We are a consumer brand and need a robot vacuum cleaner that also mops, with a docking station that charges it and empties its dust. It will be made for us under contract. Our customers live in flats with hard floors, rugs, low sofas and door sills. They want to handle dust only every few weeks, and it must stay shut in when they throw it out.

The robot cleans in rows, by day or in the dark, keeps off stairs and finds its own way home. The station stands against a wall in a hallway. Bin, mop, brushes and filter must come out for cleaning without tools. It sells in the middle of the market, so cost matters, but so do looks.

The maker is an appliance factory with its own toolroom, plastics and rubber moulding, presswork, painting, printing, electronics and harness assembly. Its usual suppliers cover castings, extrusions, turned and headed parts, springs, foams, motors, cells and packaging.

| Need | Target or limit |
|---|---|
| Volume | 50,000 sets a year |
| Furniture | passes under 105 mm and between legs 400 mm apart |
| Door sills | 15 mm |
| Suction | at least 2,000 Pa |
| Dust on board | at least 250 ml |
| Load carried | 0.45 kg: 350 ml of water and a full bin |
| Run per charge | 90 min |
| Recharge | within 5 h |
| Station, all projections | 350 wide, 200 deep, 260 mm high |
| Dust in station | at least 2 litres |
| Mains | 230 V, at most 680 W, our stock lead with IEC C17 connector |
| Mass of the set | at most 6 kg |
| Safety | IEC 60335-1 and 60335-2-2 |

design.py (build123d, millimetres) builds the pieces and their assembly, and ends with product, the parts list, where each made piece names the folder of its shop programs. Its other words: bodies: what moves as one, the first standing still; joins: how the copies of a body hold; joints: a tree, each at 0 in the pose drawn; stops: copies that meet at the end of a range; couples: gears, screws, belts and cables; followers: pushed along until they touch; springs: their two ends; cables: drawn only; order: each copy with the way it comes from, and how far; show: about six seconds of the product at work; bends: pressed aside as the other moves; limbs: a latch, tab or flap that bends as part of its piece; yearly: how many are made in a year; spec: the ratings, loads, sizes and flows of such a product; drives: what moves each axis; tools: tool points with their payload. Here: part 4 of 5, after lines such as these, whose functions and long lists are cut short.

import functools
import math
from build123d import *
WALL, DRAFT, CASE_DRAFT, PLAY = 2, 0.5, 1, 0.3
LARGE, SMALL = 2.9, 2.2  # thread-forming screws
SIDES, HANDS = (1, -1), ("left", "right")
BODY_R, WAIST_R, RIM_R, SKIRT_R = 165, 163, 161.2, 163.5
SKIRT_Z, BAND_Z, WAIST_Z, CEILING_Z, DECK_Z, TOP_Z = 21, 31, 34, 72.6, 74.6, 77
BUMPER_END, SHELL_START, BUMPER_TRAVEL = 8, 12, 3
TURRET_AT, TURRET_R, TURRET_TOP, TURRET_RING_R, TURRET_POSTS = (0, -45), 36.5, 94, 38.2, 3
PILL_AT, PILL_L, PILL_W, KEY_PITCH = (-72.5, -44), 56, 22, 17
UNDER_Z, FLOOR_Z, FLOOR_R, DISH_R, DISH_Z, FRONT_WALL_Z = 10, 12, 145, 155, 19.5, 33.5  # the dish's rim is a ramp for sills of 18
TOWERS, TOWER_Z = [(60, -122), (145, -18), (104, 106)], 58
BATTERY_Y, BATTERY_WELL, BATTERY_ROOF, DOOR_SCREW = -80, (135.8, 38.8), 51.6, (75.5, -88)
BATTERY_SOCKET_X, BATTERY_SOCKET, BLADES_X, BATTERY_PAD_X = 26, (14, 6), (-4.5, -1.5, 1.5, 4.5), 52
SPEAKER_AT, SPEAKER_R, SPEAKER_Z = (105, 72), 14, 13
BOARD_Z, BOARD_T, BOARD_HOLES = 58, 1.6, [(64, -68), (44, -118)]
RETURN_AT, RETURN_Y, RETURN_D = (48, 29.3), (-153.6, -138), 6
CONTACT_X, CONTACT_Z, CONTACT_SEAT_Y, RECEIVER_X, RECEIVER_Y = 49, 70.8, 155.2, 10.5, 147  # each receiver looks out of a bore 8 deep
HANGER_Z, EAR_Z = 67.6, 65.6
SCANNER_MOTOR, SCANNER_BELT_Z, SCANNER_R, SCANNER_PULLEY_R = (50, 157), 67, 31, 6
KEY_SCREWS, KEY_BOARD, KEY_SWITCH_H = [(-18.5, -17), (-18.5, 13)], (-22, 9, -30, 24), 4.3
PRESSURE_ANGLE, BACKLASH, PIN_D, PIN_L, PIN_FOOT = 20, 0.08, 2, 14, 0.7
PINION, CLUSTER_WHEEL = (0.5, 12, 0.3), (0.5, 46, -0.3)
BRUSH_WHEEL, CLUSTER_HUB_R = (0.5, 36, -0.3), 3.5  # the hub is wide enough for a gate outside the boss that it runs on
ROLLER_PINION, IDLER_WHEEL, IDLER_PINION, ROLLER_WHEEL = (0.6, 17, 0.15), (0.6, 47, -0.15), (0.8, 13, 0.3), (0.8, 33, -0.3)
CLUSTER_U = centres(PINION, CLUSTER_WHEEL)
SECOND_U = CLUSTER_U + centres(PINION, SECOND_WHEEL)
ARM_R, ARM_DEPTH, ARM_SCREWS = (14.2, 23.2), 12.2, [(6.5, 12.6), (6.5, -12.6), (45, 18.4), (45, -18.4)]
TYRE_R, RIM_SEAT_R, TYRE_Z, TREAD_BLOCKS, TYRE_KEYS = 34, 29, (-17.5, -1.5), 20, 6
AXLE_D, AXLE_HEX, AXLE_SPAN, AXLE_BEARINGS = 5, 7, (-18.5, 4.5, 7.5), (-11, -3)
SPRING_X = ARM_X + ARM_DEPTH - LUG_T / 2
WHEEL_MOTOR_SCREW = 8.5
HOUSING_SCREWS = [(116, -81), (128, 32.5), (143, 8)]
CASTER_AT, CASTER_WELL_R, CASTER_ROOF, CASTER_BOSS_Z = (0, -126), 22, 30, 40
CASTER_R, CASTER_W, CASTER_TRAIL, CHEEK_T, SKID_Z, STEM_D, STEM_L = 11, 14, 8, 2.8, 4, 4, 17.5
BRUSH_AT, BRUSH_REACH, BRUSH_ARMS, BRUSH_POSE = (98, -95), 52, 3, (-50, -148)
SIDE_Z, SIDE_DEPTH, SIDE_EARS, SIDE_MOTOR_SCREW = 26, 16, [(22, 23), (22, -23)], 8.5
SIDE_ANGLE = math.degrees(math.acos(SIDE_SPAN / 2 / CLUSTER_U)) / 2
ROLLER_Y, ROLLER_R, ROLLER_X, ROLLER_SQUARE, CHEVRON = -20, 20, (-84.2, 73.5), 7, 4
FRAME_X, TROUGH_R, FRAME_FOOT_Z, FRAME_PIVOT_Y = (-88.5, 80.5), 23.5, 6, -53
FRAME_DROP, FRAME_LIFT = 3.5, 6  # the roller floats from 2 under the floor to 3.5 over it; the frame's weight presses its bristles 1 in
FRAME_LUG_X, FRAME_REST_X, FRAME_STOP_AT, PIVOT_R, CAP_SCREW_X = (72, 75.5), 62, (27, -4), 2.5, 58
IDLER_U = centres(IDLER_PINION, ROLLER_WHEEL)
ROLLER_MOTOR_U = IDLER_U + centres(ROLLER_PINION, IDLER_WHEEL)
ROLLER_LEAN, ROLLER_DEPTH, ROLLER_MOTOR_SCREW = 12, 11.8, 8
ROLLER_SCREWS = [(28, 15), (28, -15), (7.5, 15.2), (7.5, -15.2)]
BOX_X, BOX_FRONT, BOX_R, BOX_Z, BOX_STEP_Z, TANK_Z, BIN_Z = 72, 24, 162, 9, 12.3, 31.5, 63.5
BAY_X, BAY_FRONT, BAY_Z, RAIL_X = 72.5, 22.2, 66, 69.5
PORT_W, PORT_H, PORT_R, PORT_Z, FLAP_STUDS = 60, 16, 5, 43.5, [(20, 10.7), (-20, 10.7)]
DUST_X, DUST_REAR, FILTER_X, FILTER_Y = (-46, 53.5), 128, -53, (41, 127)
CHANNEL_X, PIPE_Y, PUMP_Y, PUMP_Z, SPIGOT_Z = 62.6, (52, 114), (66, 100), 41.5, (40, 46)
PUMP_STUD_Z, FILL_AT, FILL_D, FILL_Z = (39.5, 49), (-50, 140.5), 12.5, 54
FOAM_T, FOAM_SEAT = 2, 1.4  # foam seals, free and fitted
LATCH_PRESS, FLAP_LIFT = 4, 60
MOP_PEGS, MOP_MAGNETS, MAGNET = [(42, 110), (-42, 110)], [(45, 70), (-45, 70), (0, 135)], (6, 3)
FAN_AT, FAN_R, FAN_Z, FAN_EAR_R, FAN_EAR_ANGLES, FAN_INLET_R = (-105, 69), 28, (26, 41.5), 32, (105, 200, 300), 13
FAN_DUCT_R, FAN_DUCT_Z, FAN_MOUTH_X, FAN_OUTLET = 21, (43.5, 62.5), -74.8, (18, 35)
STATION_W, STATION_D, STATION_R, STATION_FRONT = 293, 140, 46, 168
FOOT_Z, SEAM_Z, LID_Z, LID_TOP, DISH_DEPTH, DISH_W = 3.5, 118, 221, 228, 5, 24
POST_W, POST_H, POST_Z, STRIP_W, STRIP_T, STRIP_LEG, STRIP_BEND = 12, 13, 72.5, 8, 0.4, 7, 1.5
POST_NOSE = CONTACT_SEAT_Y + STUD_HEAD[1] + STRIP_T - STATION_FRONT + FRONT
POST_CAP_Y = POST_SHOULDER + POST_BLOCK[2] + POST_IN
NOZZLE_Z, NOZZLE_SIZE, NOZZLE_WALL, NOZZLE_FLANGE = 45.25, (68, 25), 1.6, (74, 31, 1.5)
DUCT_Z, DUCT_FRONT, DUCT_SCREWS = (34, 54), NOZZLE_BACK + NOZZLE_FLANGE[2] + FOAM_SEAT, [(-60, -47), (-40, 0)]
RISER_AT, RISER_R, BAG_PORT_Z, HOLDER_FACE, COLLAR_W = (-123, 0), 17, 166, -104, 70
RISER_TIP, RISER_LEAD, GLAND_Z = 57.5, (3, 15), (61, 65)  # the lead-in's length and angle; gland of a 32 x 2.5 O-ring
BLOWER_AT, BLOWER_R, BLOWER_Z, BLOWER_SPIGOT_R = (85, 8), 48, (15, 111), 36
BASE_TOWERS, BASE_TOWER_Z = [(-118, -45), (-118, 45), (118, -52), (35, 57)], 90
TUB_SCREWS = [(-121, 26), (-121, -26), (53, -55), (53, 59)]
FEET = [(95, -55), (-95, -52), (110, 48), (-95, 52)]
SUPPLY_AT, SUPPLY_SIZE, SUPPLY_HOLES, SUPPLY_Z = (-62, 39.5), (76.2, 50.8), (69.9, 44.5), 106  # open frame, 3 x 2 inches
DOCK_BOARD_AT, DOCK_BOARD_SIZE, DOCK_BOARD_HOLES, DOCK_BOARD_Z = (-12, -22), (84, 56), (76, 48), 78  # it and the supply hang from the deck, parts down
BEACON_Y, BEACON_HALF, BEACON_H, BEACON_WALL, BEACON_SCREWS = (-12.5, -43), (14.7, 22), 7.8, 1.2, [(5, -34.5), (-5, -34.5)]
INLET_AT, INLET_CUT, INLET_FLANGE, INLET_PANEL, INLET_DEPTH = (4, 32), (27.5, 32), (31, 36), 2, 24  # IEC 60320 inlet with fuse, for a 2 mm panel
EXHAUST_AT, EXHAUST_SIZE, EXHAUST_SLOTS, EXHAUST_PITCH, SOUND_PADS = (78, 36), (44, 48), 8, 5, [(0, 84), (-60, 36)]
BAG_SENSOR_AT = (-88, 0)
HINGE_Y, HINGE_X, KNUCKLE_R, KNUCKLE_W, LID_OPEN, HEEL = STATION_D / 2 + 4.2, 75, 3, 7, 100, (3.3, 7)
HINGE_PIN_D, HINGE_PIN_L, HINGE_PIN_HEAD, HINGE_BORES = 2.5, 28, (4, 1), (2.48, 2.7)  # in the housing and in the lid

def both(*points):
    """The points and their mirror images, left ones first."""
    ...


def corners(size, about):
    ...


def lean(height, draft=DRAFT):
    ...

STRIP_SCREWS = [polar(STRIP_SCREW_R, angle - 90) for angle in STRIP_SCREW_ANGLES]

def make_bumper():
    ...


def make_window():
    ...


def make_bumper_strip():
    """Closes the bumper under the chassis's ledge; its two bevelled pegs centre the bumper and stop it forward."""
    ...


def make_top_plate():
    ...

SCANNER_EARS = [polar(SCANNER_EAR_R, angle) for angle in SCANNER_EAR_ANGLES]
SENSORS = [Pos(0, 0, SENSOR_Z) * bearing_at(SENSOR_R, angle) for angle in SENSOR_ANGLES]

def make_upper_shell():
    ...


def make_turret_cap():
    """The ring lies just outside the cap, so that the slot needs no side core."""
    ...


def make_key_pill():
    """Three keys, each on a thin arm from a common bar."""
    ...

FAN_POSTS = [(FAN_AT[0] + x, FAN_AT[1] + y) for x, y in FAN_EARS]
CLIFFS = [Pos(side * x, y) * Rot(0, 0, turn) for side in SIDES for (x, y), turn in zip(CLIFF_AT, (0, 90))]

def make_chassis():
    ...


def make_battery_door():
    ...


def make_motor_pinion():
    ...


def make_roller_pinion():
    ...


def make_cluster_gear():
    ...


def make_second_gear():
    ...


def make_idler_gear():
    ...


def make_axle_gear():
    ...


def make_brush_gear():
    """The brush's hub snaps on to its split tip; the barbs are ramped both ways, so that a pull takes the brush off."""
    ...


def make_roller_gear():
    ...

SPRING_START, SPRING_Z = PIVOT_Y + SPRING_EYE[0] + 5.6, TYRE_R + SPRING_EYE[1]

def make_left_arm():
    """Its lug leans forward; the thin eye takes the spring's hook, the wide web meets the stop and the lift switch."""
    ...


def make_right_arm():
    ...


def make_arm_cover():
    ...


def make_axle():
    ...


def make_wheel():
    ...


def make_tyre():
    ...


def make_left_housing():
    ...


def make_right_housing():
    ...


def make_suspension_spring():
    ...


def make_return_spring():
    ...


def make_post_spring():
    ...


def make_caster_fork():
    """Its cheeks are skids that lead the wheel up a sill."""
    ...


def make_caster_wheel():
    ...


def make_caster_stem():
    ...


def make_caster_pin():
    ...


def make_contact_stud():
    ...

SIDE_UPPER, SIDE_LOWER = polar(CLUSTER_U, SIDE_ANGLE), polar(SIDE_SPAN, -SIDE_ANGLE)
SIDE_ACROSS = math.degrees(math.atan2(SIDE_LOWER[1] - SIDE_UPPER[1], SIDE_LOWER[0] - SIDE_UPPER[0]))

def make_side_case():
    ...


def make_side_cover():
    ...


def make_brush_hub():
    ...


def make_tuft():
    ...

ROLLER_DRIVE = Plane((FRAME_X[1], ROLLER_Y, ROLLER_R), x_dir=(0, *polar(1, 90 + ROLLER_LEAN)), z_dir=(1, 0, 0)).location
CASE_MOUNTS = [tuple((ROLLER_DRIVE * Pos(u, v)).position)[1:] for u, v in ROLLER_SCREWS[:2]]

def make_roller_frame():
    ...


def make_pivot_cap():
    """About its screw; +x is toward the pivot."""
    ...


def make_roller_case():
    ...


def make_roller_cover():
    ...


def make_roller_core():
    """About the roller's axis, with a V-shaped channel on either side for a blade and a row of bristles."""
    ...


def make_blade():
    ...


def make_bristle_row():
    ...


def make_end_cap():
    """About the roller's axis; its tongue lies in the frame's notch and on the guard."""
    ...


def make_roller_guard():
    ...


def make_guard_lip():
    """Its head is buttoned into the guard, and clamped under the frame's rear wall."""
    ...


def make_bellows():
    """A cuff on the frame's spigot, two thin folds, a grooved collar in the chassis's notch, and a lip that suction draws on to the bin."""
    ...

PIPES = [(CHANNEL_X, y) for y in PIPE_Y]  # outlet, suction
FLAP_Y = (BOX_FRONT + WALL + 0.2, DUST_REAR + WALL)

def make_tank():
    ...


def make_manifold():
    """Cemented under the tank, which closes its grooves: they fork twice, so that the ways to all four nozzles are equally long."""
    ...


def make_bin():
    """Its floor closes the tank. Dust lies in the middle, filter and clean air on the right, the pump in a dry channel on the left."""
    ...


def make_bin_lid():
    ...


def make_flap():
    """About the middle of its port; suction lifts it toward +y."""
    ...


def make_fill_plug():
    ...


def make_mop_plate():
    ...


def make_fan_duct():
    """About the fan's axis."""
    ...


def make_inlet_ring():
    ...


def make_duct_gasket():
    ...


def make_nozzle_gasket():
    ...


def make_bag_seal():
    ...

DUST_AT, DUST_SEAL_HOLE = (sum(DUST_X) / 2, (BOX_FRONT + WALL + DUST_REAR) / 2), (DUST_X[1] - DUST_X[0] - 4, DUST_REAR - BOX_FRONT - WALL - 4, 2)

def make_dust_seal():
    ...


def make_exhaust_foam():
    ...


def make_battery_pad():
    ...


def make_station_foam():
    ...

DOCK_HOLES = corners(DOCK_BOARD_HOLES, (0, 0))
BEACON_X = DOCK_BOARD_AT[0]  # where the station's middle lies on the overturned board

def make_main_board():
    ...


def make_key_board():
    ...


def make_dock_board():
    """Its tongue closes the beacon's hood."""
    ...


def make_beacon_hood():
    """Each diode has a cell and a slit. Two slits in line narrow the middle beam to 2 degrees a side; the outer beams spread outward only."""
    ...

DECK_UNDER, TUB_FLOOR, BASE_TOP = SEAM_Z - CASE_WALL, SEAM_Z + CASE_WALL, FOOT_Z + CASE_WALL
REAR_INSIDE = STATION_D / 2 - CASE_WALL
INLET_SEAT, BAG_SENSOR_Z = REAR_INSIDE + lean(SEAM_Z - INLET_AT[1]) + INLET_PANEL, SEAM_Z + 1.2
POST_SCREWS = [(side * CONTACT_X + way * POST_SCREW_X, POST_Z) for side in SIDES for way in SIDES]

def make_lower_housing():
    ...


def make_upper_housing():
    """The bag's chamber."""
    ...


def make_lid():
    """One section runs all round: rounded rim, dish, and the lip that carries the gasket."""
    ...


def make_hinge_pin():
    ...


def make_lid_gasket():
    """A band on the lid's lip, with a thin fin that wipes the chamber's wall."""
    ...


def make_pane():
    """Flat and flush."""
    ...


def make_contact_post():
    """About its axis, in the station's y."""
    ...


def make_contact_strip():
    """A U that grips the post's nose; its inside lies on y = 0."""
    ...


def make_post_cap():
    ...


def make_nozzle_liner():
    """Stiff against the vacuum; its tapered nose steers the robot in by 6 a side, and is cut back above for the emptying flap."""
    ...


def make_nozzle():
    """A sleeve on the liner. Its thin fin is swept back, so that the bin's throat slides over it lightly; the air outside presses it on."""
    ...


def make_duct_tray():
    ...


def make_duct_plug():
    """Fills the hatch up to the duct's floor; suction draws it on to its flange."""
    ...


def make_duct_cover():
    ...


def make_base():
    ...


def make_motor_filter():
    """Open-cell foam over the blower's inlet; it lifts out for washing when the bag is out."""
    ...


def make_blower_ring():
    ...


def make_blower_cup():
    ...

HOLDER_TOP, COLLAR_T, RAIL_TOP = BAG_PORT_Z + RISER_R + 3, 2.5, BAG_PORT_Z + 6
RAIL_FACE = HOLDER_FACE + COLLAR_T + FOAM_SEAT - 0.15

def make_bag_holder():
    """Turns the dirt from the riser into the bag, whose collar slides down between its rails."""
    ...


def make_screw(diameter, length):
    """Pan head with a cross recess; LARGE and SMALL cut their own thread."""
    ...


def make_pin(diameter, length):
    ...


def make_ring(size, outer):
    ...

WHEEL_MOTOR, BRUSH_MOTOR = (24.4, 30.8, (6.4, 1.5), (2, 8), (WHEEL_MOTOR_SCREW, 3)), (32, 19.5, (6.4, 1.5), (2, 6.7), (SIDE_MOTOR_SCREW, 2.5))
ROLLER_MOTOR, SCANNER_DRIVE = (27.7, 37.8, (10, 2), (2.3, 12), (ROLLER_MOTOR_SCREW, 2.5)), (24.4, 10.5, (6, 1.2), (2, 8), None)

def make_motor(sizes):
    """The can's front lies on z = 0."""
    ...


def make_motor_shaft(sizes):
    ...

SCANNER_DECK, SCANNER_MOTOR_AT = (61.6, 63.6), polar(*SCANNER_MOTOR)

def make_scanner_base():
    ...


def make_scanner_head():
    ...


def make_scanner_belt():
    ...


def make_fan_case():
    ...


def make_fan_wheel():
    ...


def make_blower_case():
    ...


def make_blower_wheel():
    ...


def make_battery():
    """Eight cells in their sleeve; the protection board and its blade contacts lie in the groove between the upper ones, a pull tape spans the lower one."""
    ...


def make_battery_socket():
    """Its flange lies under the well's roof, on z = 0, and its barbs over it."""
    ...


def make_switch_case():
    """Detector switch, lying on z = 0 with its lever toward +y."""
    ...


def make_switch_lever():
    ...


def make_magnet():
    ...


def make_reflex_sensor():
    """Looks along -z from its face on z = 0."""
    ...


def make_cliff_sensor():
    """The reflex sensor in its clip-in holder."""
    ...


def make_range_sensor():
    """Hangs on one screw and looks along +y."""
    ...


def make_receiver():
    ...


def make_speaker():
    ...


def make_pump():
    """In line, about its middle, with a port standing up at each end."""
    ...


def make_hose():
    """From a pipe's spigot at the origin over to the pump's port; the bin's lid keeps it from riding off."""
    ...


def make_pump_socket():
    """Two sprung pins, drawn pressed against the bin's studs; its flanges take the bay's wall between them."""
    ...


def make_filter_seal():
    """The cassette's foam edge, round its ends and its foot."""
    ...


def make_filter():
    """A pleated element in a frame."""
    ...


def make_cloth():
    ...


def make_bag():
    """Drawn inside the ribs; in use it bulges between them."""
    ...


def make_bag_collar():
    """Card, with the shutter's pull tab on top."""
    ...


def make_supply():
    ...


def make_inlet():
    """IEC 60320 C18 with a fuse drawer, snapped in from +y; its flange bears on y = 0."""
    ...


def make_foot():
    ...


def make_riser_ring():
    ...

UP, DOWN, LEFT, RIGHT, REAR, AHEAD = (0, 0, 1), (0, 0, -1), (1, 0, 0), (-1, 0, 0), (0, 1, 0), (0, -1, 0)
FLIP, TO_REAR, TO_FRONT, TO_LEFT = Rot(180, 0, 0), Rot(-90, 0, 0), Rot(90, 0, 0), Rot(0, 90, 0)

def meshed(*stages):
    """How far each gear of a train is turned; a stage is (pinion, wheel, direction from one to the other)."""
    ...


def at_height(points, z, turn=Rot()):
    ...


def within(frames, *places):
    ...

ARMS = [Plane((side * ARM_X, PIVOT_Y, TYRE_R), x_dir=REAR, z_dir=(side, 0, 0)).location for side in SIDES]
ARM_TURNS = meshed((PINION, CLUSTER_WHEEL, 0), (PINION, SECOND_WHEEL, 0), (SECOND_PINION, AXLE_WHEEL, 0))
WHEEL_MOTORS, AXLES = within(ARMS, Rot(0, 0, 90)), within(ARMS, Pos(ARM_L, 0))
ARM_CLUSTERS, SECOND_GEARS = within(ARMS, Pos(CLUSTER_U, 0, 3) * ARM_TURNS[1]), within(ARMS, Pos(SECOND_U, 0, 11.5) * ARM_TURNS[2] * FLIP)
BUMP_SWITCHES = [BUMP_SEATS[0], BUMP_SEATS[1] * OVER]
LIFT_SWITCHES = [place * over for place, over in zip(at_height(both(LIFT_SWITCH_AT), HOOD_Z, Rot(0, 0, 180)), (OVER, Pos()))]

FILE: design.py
SUSPENSIONS = at_height(both((SPRING_X, SPRING_START)), SPRING_Z, TO_REAR)
RETURNS = at_height(both((RETURN_AT[0], RETURN_Y[0])), RETURN_AT[1], TO_REAR)
CASTER_AXLE = Pos(CASTER_AT[0], CASTER_AT[1] + CASTER_TRAIL, CASTER_R) * TO_LEFT

SIDE_DRIVES = [Pos(side * BRUSH_AT[0], BRUSH_AT[1], SIDE_Z) * Rot(0, 0, 90 + side * 90) for side in SIDES]
SIDE_TURNS = meshed((PINION, CLUSTER_WHEEL, SIDE_ANGLE), (PINION, CLUSTER_WHEEL, SIDE_ACROSS), (PINION, BRUSH_WHEEL, 180 - SIDE_ANGLE))
BRUSH_MOTORS = within(SIDE_DRIVES, Pos(0, 0, SIDE_DEPTH + WALL) * Rot(0, 0, SIDE_ANGLE + 90) * FLIP)
UPPER_CLUSTERS, LOWER_CLUSTERS = within(SIDE_DRIVES, Pos(*SIDE_UPPER, 15.5) * SIDE_TURNS[1] * FLIP), within(SIDE_DRIVES, Pos(*SIDE_LOWER, 11) * SIDE_TURNS[2] * FLIP)
BRUSH_STEP = 360 / BRUSH_WHEEL[1]
BRUSHES = [place * Rot(0, 0, round((pose - place.orientation.Z) / BRUSH_STEP) * BRUSH_STEP)
           for place, pose in zip(within(SIDE_DRIVES, Pos(0, 0, -SIDE_Z) * SIDE_TURNS[3]), BRUSH_POSE)]

ROLLER_TURNS = meshed((ROLLER_PINION, IDLER_WHEEL, 180), (IDLER_PINION, ROLLER_WHEEL, 180))
ROLLER_ENGINE, IDLER = ROLLER_DRIVE * Pos(ROLLER_MOTOR_U, 0) * Rot(0, 0, 90), ROLLER_DRIVE * Pos(IDLER_U, 0, 11.3) * ROLLER_TURNS[1] * FLIP
ROLLER_AXIS = Pos(0, ROLLER_Y, ROLLER_R)
ROLLER = ROLLER_AXIS * Rot(ROLLER_LEAN + ROLLER_TURNS[2].orientation.Z + 45, 0, 0)
PIVOT_CAPS = [Pos(side * CAP_SCREW_X, FRAME_PIVOT_Y, ROLLER_R) * Rot(0, 0, 90 - side * 90) for side in SIDES]

TURRET, KEYS, FAN = Pos(*TURRET_AT), Pos(*PILL_AT), Pos(*FAN_AT)
SCANNER_ENGINE = TURRET * Pos(*SCANNER_MOTOR_AT, SCANNER_DECK[0])
STATION_Y = STATION_FRONT + STATION_D / 2
STATION = Pos(0, STATION_Y)
BLOWER, POSTS = STATION * Pos(*BLOWER_AT), within([STATION], *at_height(both((CONTACT_X, 0)), POST_Z))
DOCK_BOARD, SUPPLY = STATION * Pos(*DOCK_BOARD_AT, DOCK_BOARD_Z + BOARD_T) * Rot(0, 180, 0), STATION * Pos(*SUPPLY_AT, SUPPLY_Z) * FLIP
BAG = STATION * Pos(RAIL_FACE, 0, RAIL_TOP) * Rot(0, DRAFT, 0) * Pos(-RAIL_FACE, 0, -RAIL_TOP)  # its seal presses the collar to the rails

if __name__ == "__main__":
    chassis, shell, plate, cap, keys = make_chassis(), make_upper_shell(), make_top_plate(), make_turret_cap(), make_key_pill()
    short_small, long_small, large = make_screw(SMALL, 6.5), make_screw(SMALL, 9.5), make_screw(LARGE, 9.5)
    motor_pinion, cluster_gear, second_gear, axle_gear, brush_gear = make_motor_pinion(), make_cluster_gear(), make_second_gear(), make_axle_gear(), make_brush_gear()
    arm_cover, axle, wheel, tyre, pivot_cap = make_arm_cover(), make_axle(), make_wheel(), make_tyre(), make_pivot_cap()
    side_case, side_cover, brush_hub, tuft, blade, bristles = make_side_case(), make_side_cover(), make_brush_hub(), make_tuft(), make_blade(), make_bristle_row()
    switch, lever, reflex, ranger, receiver, stud = make_switch_case(), make_switch_lever(), make_reflex_sensor(), make_range_sensor(), make_receiver(), make_contact_stud()
    suspension, return_spring, post_spring, battery_pad, flap, hose = make_suspension_spring(), make_return_spring(), make_post_spring(), make_battery_pad(), make_flap(), make_hose()
    cliff_sensor, hinge_pin = make_cliff_sensor(), make_hinge_pin()
    post, strip, post_cap, foam, foot, magnet = make_contact_post(), make_contact_strip(), make_post_cap(), make_station_foam(), make_foot(), make_magnet()
    assembly = Compound(children=[
        Pos() * chassis,  # Chassis-1
        Pos() * shell,  # Upper shell-1
        *[place * large for place in at_height(both(*TOWERS), TOWER_Z - WALL, FLIP)],  # Shell screw
        Pos() * plate,  # Top plate-1
        TURRET * cap,  # Turret cap-1
        KEYS * keys,  # Key pill-1
        KEYS * Pos(0, 0, EAR_Z - BOARD_T) * make_key_board(),  # Key board-1
        *[KEYS * place * long_small for place in at_height(KEY_SCREWS, EAR_Z - BOARD_T, FLIP)],  # Key screw
        Pos() * make_bumper(),  # Bumper-1
        Pos() * make_window(),  # Window-1
        Pos() * make_bumper_strip(),  # Bumper strip-1
        *[place * short_small for place in at_height(STRIP_SCREWS, SKIRT_Z, FLIP)],  # Strip screw
        *[place * return_spring for place in RETURNS],  # Return spring
        *[place * switch for place in BUMP_SWITCHES],  # Bump switch
        *[place * lever for place in BUMP_SWITCHES],  # Bump lever
        *[place * ranger for place in SENSORS],  # Range sensor
        *[place * Pos(0, 0, -BOARD_T) * FLIP * short_small for place in SENSORS],  # Sensor screw
        *[place * Pos(0, 0, UNDER_Z) * cliff_sensor for place in CLIFFS],  # Cliff sensor
        *[place * receiver for place in at_height(both((RECEIVER_X, RECEIVER_Y)), CONTACT_Z, TO_REAR)],  # Dock receiver
        *[place * stud for place in at_height(both((CONTACT_X, CONTACT_SEAT_Y)), CONTACT_Z, TO_REAR)],  # Charging stud
        Pos(*SPEAKER_AT, SPEAKER_Z) * make_speaker(),  # Speaker-1
        Pos(0, 0, BOARD_Z) * make_main_board(),  # Main board-1
        *[place * short_small for place in at_height(both(*BOARD_HOLES), BOARD_Z + BOARD_T)],  # Board screw
        Pos(0, BATTERY_Y, FLOOR_Z) * make_battery(),  # Battery-1
        Pos(BATTERY_SOCKET_X, BATTERY_Y, BATTERY_ROOF) * make_battery_socket(),  # Battery socket-1
        *[place * battery_pad for place in at_height(both((BATTERY_PAD_X, BATTERY_Y)), BATTERY_ROOF, FLIP)],  # Battery pad
        Pos() * make_battery_door(),  # Battery door-1
        *[place * large for place in at_height(both(DOOR_SCREW), UNDER_Z, FLIP)],  # Door screw
        TURRET * make_scanner_base(),  # Scanner base-1
        TURRET * make_scanner_head(),  # Scanner head-1
        TURRET * make_scanner_belt(),  # Scanner belt-1
        SCANNER_ENGINE * make_motor(SCANNER_DRIVE),  # Scanner motor-1
        SCANNER_ENGINE * make_motor_shaft(SCANNER_DRIVE),  # Scanner pulley-1
        *[TURRET * place * long_small for place in at_height(SCANNER_EARS, SCANNER_DECK[1], FLIP)],  # Scanner screw
        ARMS[0] * make_left_arm(),  # Left arm-1
        ARMS[1] * make_right_arm(),  # Right arm-1
        *[place * arm_cover for place in ARMS],  # Arm cover
        *[place * long_small for place in within(ARMS, *at_height(ARM_SCREWS, ARM_DEPTH + WALL))],  # Arm screw
        *[place * make_motor(WHEEL_MOTOR) for place in WHEEL_MOTORS],  # Wheel motor
        *[place * make_motor_shaft(WHEEL_MOTOR) for place in WHEEL_MOTORS],  # Wheel motor shaft
        *[place * make_screw(3, 5) for place in within(WHEEL_MOTORS, *at_height(both((WHEEL_MOTOR_SCREW, 0)), WALL))],  # Wheel motor screw
        *[place * Pos(0, 0, 2.9) * motor_pinion for place in ARMS],  # Wheel pinion
        *[place * cluster_gear for place in ARM_CLUSTERS],  # Wheel cluster gear
        *[place * second_gear for place in SECOND_GEARS],  # Second gear
        *[place * make_pin(PIN_D, PIN_L) for place in within(ARMS, Pos(CLUSTER_U, 0, PIN_FOOT), Pos(SECOND_U, 0, PIN_FOOT))],  # Arm pin
        *[place * ARM_TURNS[3] * axle_gear for place in AXLES],  # Axle gear
        *[place * ARM_TURNS[3] * axle for place in AXLES],  # Axle
        *[place * make_ring("685", True) for place in within(AXLES, *[Pos(0, 0, z) for z in AXLE_BEARINGS])],  # Axle bearing
        *[place * make_ring("685", False) for place in within(AXLES, *[Pos(0, 0, z) for z in AXLE_BEARINGS])],  # Axle bearing inner
        *[place * wheel for place in AXLES],  # Wheel
        *[place * tyre for place in AXLES],  # Tyre
        Pos() * make_left_housing(),  # Left housing-1
        Pos() * make_right_housing(),  # Right housing-1
        *[place * large for place in at_height(both(*HOUSING_SCREWS), TYRE_R + WALL)],  # Housing screw
        *[place * suspension for place in SUSPENSIONS],  # Suspension spring
        *[place * switch for place in LIFT_SWITCHES],  # Lift switch
        *[place * lever for place in LIFT_SWITCHES],  # Lift lever
        Pos(*CASTER_AT) * make_caster_fork(),  # Caster fork-1
        Pos(*CASTER_AT, CASTER_BOSS_Z + 0.2) * make_caster_stem(),  # Caster stem-1
        CASTER_AXLE * make_caster_wheel(),  # Caster wheel-1
        CASTER_AXLE * Pos(0, 0, CASTER_W / 2 + CHEEK_T + 0.08) * make_caster_pin(),  # Caster pin-1
        *[place * side_case for place in SIDE_DRIVES],  # Side case
        *[place * side_cover for place in SIDE_DRIVES],  # Side cover
        *[place * make_screw(LARGE, 25) for place in within(SIDE_DRIVES, *at_height(SIDE_EARS, SIDE_DEPTH + WALL))],  # Side screw
        *[place * make_motor(BRUSH_MOTOR) for place in BRUSH_MOTORS],  # Brush motor
        *[place * make_motor_shaft(BRUSH_MOTOR) for place in BRUSH_MOTORS],  # Brush motor shaft
        *[place * make_screw(2.5, 5) for place in within(BRUSH_MOTORS, *at_height(both((SIDE_MOTOR_SCREW, 0)), WALL))],  # Brush motor screw
        *[place * Pos(0, 0, 11.4) * motor_pinion for place in SIDE_DRIVES],  # Brush pinion
        *[place * cluster_gear for place in UPPER_CLUSTERS],  # Upper cluster gear
        *[place * cluster_gear for place in LOWER_CLUSTERS],  # Lower cluster gear
        *[place * make_pin(PIN_D, 18) for place in within(SIDE_DRIVES, Pos(*SIDE_UPPER), Pos(*SIDE_LOWER))],  # Side pin
        *[place * Pos(0, 0, SIDE_Z) * brush_gear for place in BRUSHES],  # Brush gear
        *[place * brush_hub for place in BRUSHES],  # Brush hub
        *[place * tuft for place in within(BRUSHES, *[Rot(0, 0, k * 360 / BRUSH_ARMS) for k in range(BRUSH_ARMS)])],  # Tuft
        Pos() * make_roller_frame(),  # Roller frame-1
        *[place * pivot_cap for place in PIVOT_CAPS],  # Pivot cap
        *[place * Pos(0, 0, WALL) * short_small for place in PIVOT_CAPS],  # Cap screw
        ROLLER_DRIVE * make_roller_case(),  # Roller case-1
        *[Pos(FRAME_X[1] - WALL - 0.25 + lean(z - ROLLER_R), y, z) * Rot(0, -90, 0) * short_small for y, z in CASE_MOUNTS],  # Case screw
        ROLLER_DRIVE * make_roller_cover(),  # Roller cover-1
        *[ROLLER_DRIVE * place * short_small for place in at_height(ROLLER_SCREWS, ROLLER_DEPTH + 1.8)],  # Cover screw
        ROLLER_ENGINE * make_motor(ROLLER_MOTOR),  # Roller motor-1
        ROLLER_ENGINE * make_motor_shaft(ROLLER_MOTOR),  # Roller motor shaft-1
        *[ROLLER_ENGINE * place * make_screw(2.5, 5) for place in at_height(both((ROLLER_MOTOR_SCREW, 0)), WALL)],  # Roller motor screw
        ROLLER_DRIVE * Pos(ROLLER_MOTOR_U, 0, 7) * make_roller_pinion(),  # Roller pinion-1
        IDLER * make_idler_gear(),  # Idler gear-1
        ROLLER_DRIVE * Pos(IDLER_U, 0, PIN_FOOT) * make_pin(PIN_D, PIN_L),  # Idler pin-1
        ROLLER_DRIVE * ROLLER_TURNS[2] * make_roller_gear(),  # Roller gear-1
        ROLLER_DRIVE * Pos(0, 0, -3) * make_ring("6801", True),  # Drive bearing-1
        ROLLER_DRIVE * Pos(0, 0, -3) * make_ring("6801", False),  # Drive bearing inner-1
        ROLLER * make_roller_core(),  # Roller core-1
        *[place * blade for place in (ROLLER, ROLLER * FLIP)],  # Blade
        *[place * bristles for place in (ROLLER, ROLLER * FLIP)],  # Bristle row
        ROLLER_AXIS * Pos(ROLLER_X[0], 0) * TO_LEFT * make_ring("688", True),  # End bearing-1
        ROLLER_AXIS * Pos(ROLLER_X[0], 0) * TO_LEFT * make_ring("688", False),  # End bearing inner-1
        ROLLER_AXIS * make_end_cap(),  # End cap-1
        Pos() * make_roller_guard(),  # Roller guard-1
        Pos() * make_guard_lip(),  # Guard lip-1
        Pos() * make_bellows(),  # Bellows-1
        FAN * make_fan_case(),  # Fan case-1
        FAN * make_fan_wheel(),  # Fan wheel-1
        FAN * Pos(0, 0, FAN_Z[1]) * make_inlet_ring(),  # Inlet ring-1
        FAN * make_fan_duct(),  # Fan duct-1
        *[place * make_screw(LARGE, 13) for place in at_height(FAN_POSTS, FAN_DUCT_Z[0] + WALL - 0.1)],  # Fan screw
        Plane((FAN_MOUTH_X, FAN_AT[1], sum(FAN_DUCT_Z) / 2), x_dir=REAR, z_dir=LEFT).location * make_duct_gasket(),  # Duct gasket-1
        Plane((lean(sum(FAN_Z) / 2 - FLOOR_Z) - BAY_X - WALL - PLAY, FAN_AT[1] + FAN_OUTLET[1] + 13, sum(FAN_Z) / 2), x_dir=REAR,
              z_dir=RIGHT).location * make_exhaust_foam(),  # Exhaust foam-1
        Pos(CHANNEL_X, 0) * make_pump_socket(),  # Pump socket-1
        Pos() * make_tank(),  # Tank-1
        Pos() * make_manifold(),  # Manifold-1
        Pos() * make_bin(),  # Bin-1
        Pos() * make_bin_lid(),  # Bin lid-1
        Pos(*DUST_AT, BIN_Z - FOAM_T) * make_dust_seal(),  # Dust seal-1
        *[Pos(0, y, PORT_Z) * flap for y in FLAP_Y],  # Flap
        Pos(FILTER_X, 0) * make_filter(),  # Filter-1
        Pos(FILTER_X, 0) * make_filter_seal(),  # Filter seal-1
        Pos(*FILL_AT, FILL_Z) * make_fill_plug(),  # Fill plug-1
        Pos(CHANNEL_X, sum(PUMP_Y) / 2, PUMP_Z) * make_pump(),  # Pump-1
        *[Pos(*pipe) * Rot(0, 0, turn) * hose for pipe, turn in zip(PIPES, (0, 180))],  # Hose
        *[Pos(CHANNEL_X, BOX_FRONT + lean(BIN_Z - z), z) * TO_FRONT * stud for z in PUMP_STUD_Z],  # Pump stud
        Pos() * make_mop_plate(),  # Mop plate-1
        *[place * magnet for place in at_height(MOP_MAGNETS, BOX_Z)],  # Tank magnet
        *[place * magnet for place in at_height(MOP_MAGNETS, BOX_Z - MAGNET[1])],  # Mop magnet
        Pos() * make_cloth(),  # Mop cloth-1
        STATION * make_base(),  # Base-1
        *[STATION * place * foot for place in at_height(FEET, 0)],  # Foot
        STATION * make_lower_housing(),  # Lower housing-1
        *[STATION * place * large for place in at_height(BASE_TOWERS, BASE_TOWER_Z - WALL, FLIP)],  # Base screw
        STATION * make_upper_housing(),  # Upper housing-1
        *[STATION * place * make_screw(LARGE, 13) for place in at_height(TUB_SCREWS[:2], TUB_FLOOR + WALL)],  # Holder screw
        *[STATION * place * large for place in at_height(TUB_SCREWS[2:], TUB_FLOOR)],  # Chamber screw
        STATION * make_lid(),  # Lid-1
        STATION * make_lid_gasket(),  # Lid gasket-1

        *[STATION * Pos(side * (HINGE_X + HINGE_PIN_L / 2), HINGE_Y, LID_Z) * Rot(0, side * 90, 0) * hinge_pin for side in SIDES],  # Hinge pin
        STATION * make_pane(),  # Pane-1
        *[place * post for place in POSTS],  # Contact post
        *[place * Pos(0, POST_NOSE) * strip for place in POSTS],  # Contact strip
        *[place * Pos(0, POST_NOSE + WALL) * TO_REAR * post_spring for place in POSTS],  # Post spring
        *[place * Pos(0, POST_CAP_Y) * post_cap for place in POSTS],  # Post cap
        *[STATION * Pos(x, POST_CAP_Y + WALL, z) * TO_REAR * short_small for x, z in POST_SCREWS],  # Post screw
        STATION * make_nozzle(),  # Nozzle-1
        STATION * make_nozzle_liner(),  # Nozzle liner-1
        STATION * Pos(0, DUCT_FRONT, NOZZLE_Z) * TO_FRONT * make_nozzle_gasket(),  # Nozzle gasket-1
        STATION * make_duct_tray(),  # Duct tray-1
        STATION * make_duct_cover(),  # Duct cover-1
        *[STATION * place * large for place in at_height(DUCT_SCREWS, DUCT_Z[1])],  # Duct screw
        STATION * Pos(*RISER_AT) * make_duct_plug(),  # Duct plug-1
        STATION * Pos(*RISER_AT, GLAND_Z[0] + 1.25) * make_riser_ring(),  # Riser ring-1
        STATION * make_bag_holder(),  # Bag holder-1
        STATION * Pos(HOLDER_FACE + 0.2 - lean(BAG_PORT_Z - TUB_FLOOR), 0, BAG_PORT_Z) * Rot(0, 90 - DRAFT, 0) * make_bag_seal(),  # Bag seal-1
        BAG * make_bag_collar(),  # Bag collar-1
        STATION * make_bag(),  # Bag-1
        STATION * Pos(*BAG_SENSOR_AT, BAG_SENSOR_Z) * Rot(0, 0, 90) * FLIP * reflex,  # Bag sensor-1
        BLOWER * Pos(0, 0, TUB_FLOOR) * make_motor_filter(),  # Motor filter-1
        BLOWER * make_blower_case(),  # Blower case-1
        BLOWER * make_blower_wheel(),  # Blower wheel-1
        BLOWER * make_blower_ring(),  # Blower ring-1
        BLOWER * make_blower_cup(),  # Blower cup-1
        *[STATION * Pos(x, REAR_INSIDE + lean(SEAM_Z - z), z) * TO_FRONT * foam for x, z in (EXHAUST_AT, *SOUND_PADS)],  # Station foam
        SUPPLY * make_supply(),  # Power supply-1
        *[SUPPLY * place * large for place in at_height(corners(SUPPLY_HOLES, (0, 0)), BOARD_T)],  # Supply screw
        DOCK_BOARD * make_dock_board(),  # Dock board-1
        *[DOCK_BOARD * place * short_small for place in at_height(DOCK_HOLES, BOARD_T)],  # Dock board screw
        DOCK_BOARD * Pos(BEACON_X, 0, BOARD_T) * make_beacon_hood(),  # Beacon hood-1
        *[DOCK_BOARD * Pos(BEACON_X, 0) * place * short_small for place in at_height(BEACON_SCREWS, 0, FLIP)],  # Beacon screw
        STATION * Pos(INLET_AT[0], INLET_SEAT, INLET_AT[1]) * make_inlet(),  # Mains inlet-1
    ])


# ---------------------------------------------------------------- product
def each(name, *numbers):
    """Copies by number: all up to one number, or from the first to the second."""
    return [f"{name}-{k}" for k in range(numbers[0] if len(numbers) == 2 else 1, numbers[-1] + 1)]


def ones(k, *names):
    return [f"{name}-{k}" for name in names]


def share(name, k, count):
    """The copies that the k-th of several like modules takes."""
    return each(name, (k - 1) * count + 1, k * count)


def point(place, *offset):
    return [round(value, 3) for value in (place * Pos(*offset or (0, 0, 0))).position]


def way(place, direction=UP):
    return [round(b - a, 3) for a, b in zip(point(place), point(place, *direction))]


def made(material, finish, **more):
    return {"material": material, "finish": finish, **more}


def bought(name, finish, grams, **more):
    return {"bought": name, "finish": finish, "grams": grams, **more}


def motor(name, sizes, grams):
    reach, d = sizes[4]
    threads = [{"male": False, "d": d, "pitch": {2.5: 0.45, 3: 0.5}[d], "from": [side * reach, 0, 0], "to": [side * reach, 0, -4]} for side in SIDES]
    return bought(name, "zinc steel", grams, threads=threads), {"bought": name, "finish": "steel"}


def hinge(name, on, place, axis=None, **more):
    return {"name": name, "type": "hinge", "on": on, "moves": name, "at": point(place), "axis": list(axis or way(place)), **more}


def slide(name, on, place, axis, travel, **more):
    return {"name": name, "type": "slide", "on": on, "moves": name, "at": point(place), "axis": list(axis), "range": list(travel), **more}


def geared(follows, drive, small, large, *between):
    return {"follows": follows, "drive": drive, "ratio": -large[1] / small[1], "between": list(between)}


def put(copies, side=None, travel=40, **more):
    return {"put": [copies] if isinstance(copies, str) else copies, **({"from": list(side), "travel": travel} if side else {}), **more}


def group(name, *steps):
    return {"group": name, "steps": list(steps)}


WHITE, GREY, BLACK, SMOKE, NATURAL = "#f2f2f2 plastic", "#8a8d91 plastic", "#1c1c1e plastic", "#0b0b0d plastic", "#efeadc plastic"
ACETAL, NYLON, FILLED = made("acetal (POM)", NATURAL), made("PA6", NATURAL), made("PA6-GF30", BLACK)
SHELL, INNER, RUBBER, FOAM = made("ABS", WHITE), made("ABS", GREY), made("rubber EPDM", "black rubber"), made("foam", "dark grey foam")
SPRING, BOARD, CLEAR = made("spring steel", "steel"), made("FR4", "green plastic"), made("ABS", "clear")
MADE = {
    "Chassis": made("ABS", "#d9dadc plastic"), "Upper shell": made("ABS V0", WHITE), "Top plate": SHELL, "Turret cap": made("PC-ABS", WHITE),
    "Key pill": made("ABS", "#dcdcde plastic"),
    "Bumper": made("PC-ABS", WHITE), "Window": made("PC", SMOKE), "Bumper strip": SHELL, "Battery door": made("ABS", "#d9dadc plastic"), "Battery pad": FOAM,
    "Main board": BOARD, "Key board": BOARD, "Dock board": BOARD, "Return spring": SPRING, "Suspension spring": SPRING, "Post spring": SPRING,
    "Charging stud": made("brass C260", "nickel", folder="contact_stud"), "Pump stud": made("brass C260", "nickel", folder="contact_stud"),
    "Left arm": FILLED, "Right arm": FILLED, "Arm cover": FILLED, "Left housing": INNER, "Right housing": INNER,
    "Axle": made("cold-heading steel C10C", "blackened steel"), "Wheel": made("ABS", BLACK), "Tyre": made("rubber NR", "black rubber"),
    "Wheel pinion": {**NYLON, "folder": "motor_pinion"}, "Brush pinion": {**NYLON, "folder": "motor_pinion"}, "Roller pinion": NYLON, "Second gear": NYLON,
    "Axle gear": ACETAL, "Brush gear": NYLON, "Idler gear": ACETAL, "Roller gear": NYLON,
    **{f"{name} cluster gear": {**ACETAL, "folder": "cluster_gear"} for name in ("Wheel", "Upper", "Lower")},
    "Caster fork": made("acetal (POM)", BLACK), "Caster wheel": NYLON,
    **dict.fromkeys(("Caster stem", "Caster pin", "Hinge pin"), made("cold-heading steel C10C", "zinc steel")),
    "Side case": made("acetal (POM)", GREY), "Side cover": INNER, "Brush hub": made("ABS", BLACK),
    "Roller frame": made("ABS", BLACK), "Pivot cap": INNER, "Roller case": FILLED, "Roller cover": FILLED, "Roller core": INNER,
    "Blade": made("rubber NBR", "grey rubber"), "End cap": made("acetal (POM)", GREY),
    "Roller guard": INNER, "Guard lip": RUBBER, "Bellows": made("silicone", "grey rubber"), "Fan duct": INNER, "Inlet ring": FOAM, "Duct gasket": FOAM, "Exhaust foam": FOAM,
    "Tank": CLEAR, "Manifold": CLEAR, "Bin": CLEAR, "Bin lid": CLEAR, "Dust seal": FOAM, "Flap": RUBBER, "Fill plug": made("silicone", "grey rubber"), "Mop plate": INNER,
    "Base": made("ABS V0", WHITE), "Lower housing": made("ABS V0", WHITE), "Upper housing": SHELL, "Lid": SHELL, "Lid gasket": RUBBER,
    "Pane": made("PC V0", SMOKE),
    "Contact post": made("ABS V0", BLACK), "Contact strip": made("phosphor bronze", "nickel"), "Post cap": made("ABS V0", BLACK), "Nozzle": made("silicone", "black rubber"),
    "Nozzle liner": made("ABS", BLACK), "Nozzle gasket": FOAM, "Duct tray": INNER, "Duct cover": INNER, "Duct plug": RUBBER, "Bag holder": INNER,
    "Bag seal": FOAM, "Motor filter": FOAM, "Blower ring": RUBBER, "Blower cup": RUBBER, "Station foam": FOAM, "Beacon hood": made("ABS V0", BLACK),
}
SCREWS = {
    "TAPPING 2.2x6.5": ("Strip", "Sensor", "Board", "Cap", "Case", "Cover", "Post", "Dock board", "Beacon"),
    "TAPPING 2.2x9.5": ("Key", "Scanner", "Arm"),
    "TAPPING 2.9x9.5": ("Shell", "Door", "Housing", "Base", "Chamber", "Duct", "Supply"), "TAPPING 2.9x13": ("Fan", "Holder"), "TAPPING 2.9x25": ("Side",),
    "ISO7045 M3x5": ("Wheel motor",), "ISO7045 M2.5x5": ("Brush motor", "Roller motor"),  # set with thread lock
}
SCANNER_UNIT, SWITCH_UNIT = "360 degree laser scanner module 5 V 0.4 A, with motor and belt", "detector switch with sprung lever, 30 V 0.1 A, pretravel 0.8 mm, total travel 4 mm"
FAN_UNIT = "brushless motor with suction fan 14.4 V 28 W, 25000 rpm, 2600 Pa, with driver and speed signal"
BLOWER_UNIT, FILTER_UNIT = "vacuum motor with fan 230 V 650 W, 32000 rpm, 16 kPa, with thermal cut-out", "mesh and pleated HEPA filter cassette with foam edge"
BAG_UNIT, REFLEX_UNIT = "dust bag 3 l with card collar", "infrared reflex sensor module 3.3 V"
BOUGHT = {
    **{f"{use} screw": {"bought": size} for size, uses in SCREWS.items() for use in uses},
    "Arm pin": {"bought": "ISO2338 2x14"}, "Idler pin": {"bought": "ISO2338 2x14"}, "Side pin": {"bought": "ISO2338 2x18"},
    "Tank magnet": {"bought": "MAGNET 6x3"}, "Mop magnet": {"bought": "MAGNET 6x3"},
    **{name + ring: {"bought": f"BEARING {size}"} for name, size in (("Axle bearing", 685), ("End bearing", 688), ("Drive bearing", 6801))
       for ring in ("", " inner")},
    **dict(zip(("Wheel motor", "Wheel motor shaft"), motor("brushed DC motor 370, 12 V 6 W, 6000 rpm, knurled shaft, with Hall encoder", WHEEL_MOTOR, 52))),
    **dict(zip(("Brush motor", "Brush motor shaft"), motor("brushed DC motor 500, 12 V 2 W, 8000 rpm, knurled shaft", BRUSH_MOTOR, 45))),
    **dict(zip(("Roller motor", "Roller motor shaft"), motor("brushed DC motor 385, 12 V 10 W, 9500 rpm, knurled shaft", ROLLER_MOTOR, 75))),
    "Scanner base": bought(SCANNER_UNIT, BLACK, 65), "Scanner head": bought(SCANNER_UNIT, SMOKE, 70), "Scanner motor": bought(SCANNER_UNIT, "zinc steel", 18),
    "Scanner pulley": bought(SCANNER_UNIT, NATURAL, 6),
    "Scanner belt": bought(SCANNER_UNIT, "black rubber", 1, material="rubber"),
    "Fan case": bought(FAN_UNIT, BLACK, 115), "Fan wheel": bought(FAN_UNIT, NATURAL, 10), "Blower case": bought(BLOWER_UNIT, "zinc steel", 830),
    "Blower wheel": bought(BLOWER_UNIT, "aluminium", 70),
    **{f"{use} switch": bought(SWITCH_UNIT, BLACK, 0.5) for use in ("Bump", "Lift")},
    **{f"{use} lever": {"bought": SWITCH_UNIT, "finish": "stainless steel", "material": "stainless steel 301"} for use in ("Bump", "Lift")},
    "Cliff sensor": bought(f"{REFLEX_UNIT} in a clip-in holder", SMOKE, 1.5), "Bag sensor": bought(REFLEX_UNIT, SMOKE, 1.5),
    "Range sensor": bought("infrared distance sensor board 3.3 V", "green plastic", 2),
    "Dock receiver": bought("infrared receiver 38 kHz 3.3 V, 5 mm", SMOKE, 0.3),
    "Speaker": bought("mylar speaker 28 mm, 8 ohm 0.5 W", "zinc steel", 6),
    "Battery": bought("lithium-ion battery pack 14.4 V 6000 mAh, 4S2P 18650, with protection board and thermistor", "#2f62b5 plastic", 400),
    "Battery socket": bought("snap-in battery blade connector, 4 poles, 7 A, housing UL94 V-0", BLACK, 2),
    "Tuft": bought("nylon bristle tuft", "#4a4b4e plastic", 0.4, material="PA6", flexible=True),
    "Bristle row": bought("nylon bristle strip", "#e8e8e8 plastic", 3, material="PA6"),
    "Pump": bought("micro diaphragm water pump 5 V 1 W, with sprung non-return valves", NATURAL, 14),
    "Hose": bought("silicone tube 3 x 5", "clear", 0.7, material="silicone", tube=5),
    "Pump socket": bought("spring-pin connector, 2 poles, 2 A", BLACK, 1.5),
    "Filter": bought(FILTER_UNIT, "#fafafa paper", 12), "Filter seal": bought(FILTER_UNIT, "dark grey foam", 0.2, material="foam"),
    "Mop cloth": bought("microfibre mop cloth with hook tape", "#9fb4c8 fabric", 22, material="fabric"),
    "Bag": bought(BAG_UNIT, "#fafafa fabric", 18, material="fabric"), "Bag collar": bought(BAG_UNIT, "#b99a6b card", 10, material="card"),
    "Power supply": bought("open-frame power supply 100-240 V to 19 V 1.5 A, 30 W", "green plastic", 85),
    "Mains inlet": bought("IEC 60320 C18 snap-in inlet with fuse T5A, 250 V", BLACK, 16),
    "Foot": bought("stick-on rubber pad 12 mm", "black rubber", 0.5, material="rubber"), "Riser ring": {"bought": "ORING 32x2.5"},
}

STATION_COPIES = [
    *ones(1, "Base", "Lower housing", "Upper housing", "Pane", "Nozzle", "Nozzle gasket", "Duct tray", "Duct cover", "Riser ring", "Bag holder", "Bag seal",
          "Bag collar", "Bag", "Bag sensor", "Blower case", "Blower ring", "Blower cup", "Power supply", "Dock board", "Mains inlet", "Nozzle liner", "Duct plug",
          "Motor filter", "Beacon hood"),
    *[copy for name, count in (("Foot", 4), ("Base screw", 4), ("Chamber screw", 2), ("Holder screw", 2), ("Hinge pin", 2), ("Post spring", 2), ("Post cap", 2),
                               ("Post screw", 4), ("Duct screw", 2), ("Station foam", 3), ("Supply screw", 4), ("Dock board screw", 4), ("Beacon screw", 2))
      for copy in each(name, count)]]
ROBOT_COPIES = [
    *ones(1, "Chassis", "Upper shell", "Top plate", "Turret cap", "Key pill", "Key board", "Speaker", "Main board", "Battery", "Battery door", "Scanner base",
          "Scanner belt", "Scanner motor", "Left housing", "Right housing",
          "Battery socket", "Bellows", "Fan case", "Inlet ring", "Fan duct", "Duct gasket", "Exhaust foam", "Pump socket"),
    *[copy for k in (1, 2) for copy in ones(k, "Key screw", "Return spring", "Bump switch", "Dock receiver", "Charging stud", "Battery pad", "Door screw",
                                            "Suspension spring", "Lift switch", "Side case", "Side cover", "Brush motor", "Pivot cap", "Cap screw")],
    *[copy for name in ("Range sensor", "Sensor screw", "Cliff sensor", "Board screw", "Scanner screw", "Side screw", "Brush motor screw", "Side pin")
      for copy in each(name, 4)],
    *each("Shell screw", 6), *each("Housing screw", 6), *each("Fan screw", 3)]

bodies = {
    "station": STATION_COPIES, "robot": ROBOT_COPIES,
    "bumper": [*ones(1, "Bumper", "Window", "Bumper strip"), *each("Strip screw", len(STRIP_SCREWS))],
    "scanner": ["Scanner head-1"], "scanner rotor": ["Scanner pulley-1"], "fan": ["Fan wheel-1"], "blower": ["Blower wheel-1"],
    "lid": ones(1, "Lid", "Lid gasket"),
    "caster": ones(1, "Caster fork", "Caster stem", "Caster pin"), "caster wheel": ["Caster wheel-1"],
    "roller frame": [*ones(1, "Roller frame", "Roller case", "Roller cover", "Roller motor", "Idler pin", "Drive bearing", "End bearing inner", "End cap",
                           "Roller guard", "Guard lip"), *each("Case screw", 2), *each("Cover screw", 4), *each("Roller motor screw", 2)],
    "roller": [*ones(1, "Roller gear", "Drive bearing inner", "Roller core", "End bearing"), *each("Blade", 2), *each("Bristle row", 2)],
    "roller idler": ["Idler gear-1"], "roller rotor": ones(1, "Roller motor shaft", "Roller pinion"),
    "box": [*ones(1, "Tank", "Manifold", "Bin", "Bin lid", "Dust seal", "Filter", "Filter seal", "Fill plug", "Pump", "Mop plate", "Mop cloth"), *each("Flap", 2),
            *each("Hose", 2), *each("Pump stud", 2), *each("Tank magnet", 3), *each("Mop magnet", 3)],
}
AWAY = 280  # from the dock to where the robot can turn
joints = [
    # No joint ties the robot to the station: it drives on the floor, anywhere, on its two wheels
    {"name": "travel", "type": "turn-slide", "on": "station", "moves": "robot", "at": [0, 0, TYRE_R], "axis": list(AHEAD), "about": list(UP),
     "range": {"slide": [0, AWAY], "turn": [-180, 180]}, "comes_out": True, "after": {"travel.slide": AWAY}},
    slide("bumper", "robot", Pos(0, -BODY_R, BAND_Z), REAR, (0, BUMPER_TRAVEL)),  # struck on a flank it also sways and yaws, and presses that side's switch by 1.7
    hinge("scanner", "robot", TURRET * Pos(0, 0, SCANNER_BELT_Z)), hinge("scanner rotor", "robot", SCANNER_ENGINE),
    hinge("fan", "robot", FAN * Pos(0, 0, FAN_Z[0])),
    hinge("caster", "robot", Pos(*CASTER_AT, CASTER_ROOF)), hinge("caster wheel", "caster", CASTER_AXLE),
    hinge("roller frame", "robot", Pos(0, FRAME_PIVOT_Y, ROLLER_R), LEFT, range=[-FRAME_DROP, FRAME_LIFT], lifted=True, holds_by="load"),
    hinge("roller", "roller frame", ROLLER_AXIS, LEFT), hinge("roller idler", "roller frame", IDLER, LEFT),
    hinge("roller rotor", "roller frame", ROLLER_ENGINE, LEFT),
    slide("box", "robot", Pos(0, BOX_FRONT, BOX_STEP_Z), REAR, (0, 150), comes_out=True, after={"travel.slide": AWAY, "box latch": LATCH_PRESS}),
    hinge("blower", "station", BLOWER * Pos(0, 0, BLOWER_Z[1] - 20)),
    hinge("lid", "station", STATION * Pos(0, HINGE_Y, LID_Z), RIGHT, range=[0, LID_OPEN], holds_by="hand"),
]
joins = [
    *[[a, b, "glue"] for a, b in (("Window-1", "Bumper-1"), ("Top plate-1", "Upper shell-1"), ("Speaker-1", "Chassis-1"), ("Manifold-1", "Tank-1"),
                                  ("Inlet ring-1", "Fan case-1"), ("Duct gasket-1", "Fan duct-1"), ("Exhaust foam-1", "Chassis-1"),
                                  ("Dust seal-1", "Bin lid-1"), ("Nozzle gasket-1", "Duct tray-1"), ("Bag seal-1", "Bag holder-1"),
                                  ("Bag sensor-1", "Upper housing-1"), ("Lid gasket-1", "Lid-1"))],
    ["Mop cloth-1", "Mop plate-1", "glue"],  # hook tape, which lets the cloth come off for washing
    *[[a, b, "press"] for a, b in (("Caster stem-1", "Caster fork-1"), ("Caster pin-1", "Caster fork-1"), ("Roller pinion-1", "Roller motor shaft-1"),
                                   ("Idler pin-1", "Roller case-1"), ("Drive bearing-1", "Roller case-1"),
                                   ("Drive bearing inner-1", "Roller gear-1"), ("End bearing-1", "Roller core-1"), ("End bearing inner-1", "End cap-1"),
                                   ("Fill plug-1", "Bin-1"), ("Nozzle-1", "Pane-1"), ("Blower ring-1", "Blower case-1"), ("Blower ring-1", "Lower housing-1"),
                                   ("Blower cup-1", "Blower case-1"), ("Blower cup-1", "Base-1"), ("Guard lip-1", "Roller guard-1"),
                                   ("Nozzle-1", "Nozzle liner-1"), ("Duct plug-1", "Duct tray-1"), ("Motor filter-1", "Upper housing-1"))],
    ["Bin-1", "Tank-1", "weld"], ["Duct cover-1", "Duct tray-1", "weld"],  # ultrasonic; tank and tray are moulded with energy directors
    ["Bin lid-1", "Bin-1", "snap"], ["Roller guard-1", "Roller frame-1", "snap"], ["Mains inlet-1", "Lower housing-1", "snap"],
    ["Battery socket-1", "Chassis-1", "snap"],
    ["Bag holder-1", "Upper housing-1", "glue"],  # a bead of sealant under its screwed foot
    ["Bag collar-1", "Bag holder-1", "rests"],
    *[[copy, "Chassis-1", "snap"] for copy in each("Cliff sensor", 4)], *[[copy, "Base-1", "glue"] for copy in each("Foot", 4)],
    *[[copy, "Lower housing-1", "glue"] for copy in each("Station foam", 3)],
    *[join for above, below in zip(each("Tank magnet", 3), each("Mop magnet", 3))
      for join in ([above, "Tank-1", "glue"], [below, "Mop plate-1", "glue"], [below, above, "magnet"])],
]
couples = [
    geared("roller idler", "roller", IDLER_PINION, ROLLER_WHEEL, "Idler gear-1", "Roller gear-1"),
    geared("roller rotor", "roller idler", ROLLER_PINION, IDLER_WHEEL, "Roller pinion-1", "Idler gear-1"),
    {"follows": "scanner rotor", "drive": "scanner", "between": ["Scanner pulley-1", "Scanner head-1"], "belt": "Scanner belt-1"},
]
drives = [
    {"joint": "roller", "by": ["Roller motor-1", "Roller motor shaft-1"], "rated": 0.045, "peak": 0.2, "speed": 7200},
    {"joint": "scanner", "by": ["Scanner motor-1", "Scanner pulley-1"], "rated": 0.003, "peak": 0.008, "speed": 1980},
    {"joint": "fan", "by": ["Fan case-1", "Fan wheel-1"], "rated": 0.008, "peak": 0.015, "speed": 150000},
    {"joint": "blower", "by": ["Blower case-1", "Blower wheel-1"], "rated": 0.1, "peak": 0.3, "speed": 192000},
]
stops = [
    {"joint": "bumper", "at": 0, "between": ["Bumper strip-1", "Chassis-1"]},
    {"joint": "bumper", "at": BUMPER_TRAVEL, "between": ["Bumper-1", "Chassis-1"]},
    {"joint": "roller frame", "at": -FRAME_DROP, "between": ["Roller frame-1", "Chassis-1"]},
    {"joint": "roller frame", "at": FRAME_LIFT, "between": ["Roller frame-1", "Upper shell-1"]},
    {"joint": "box", "at": 0, "between": ["Tank-1", "Chassis-1"]}, {"joint": "lid", "at": 0, "between": ["Lid-1", "Upper housing-1"]},
    {"joint": "lid", "at": LID_OPEN, "between": ["Lid-1", "Upper housing-1"]},
]
followers, springs, modules = [], [], []
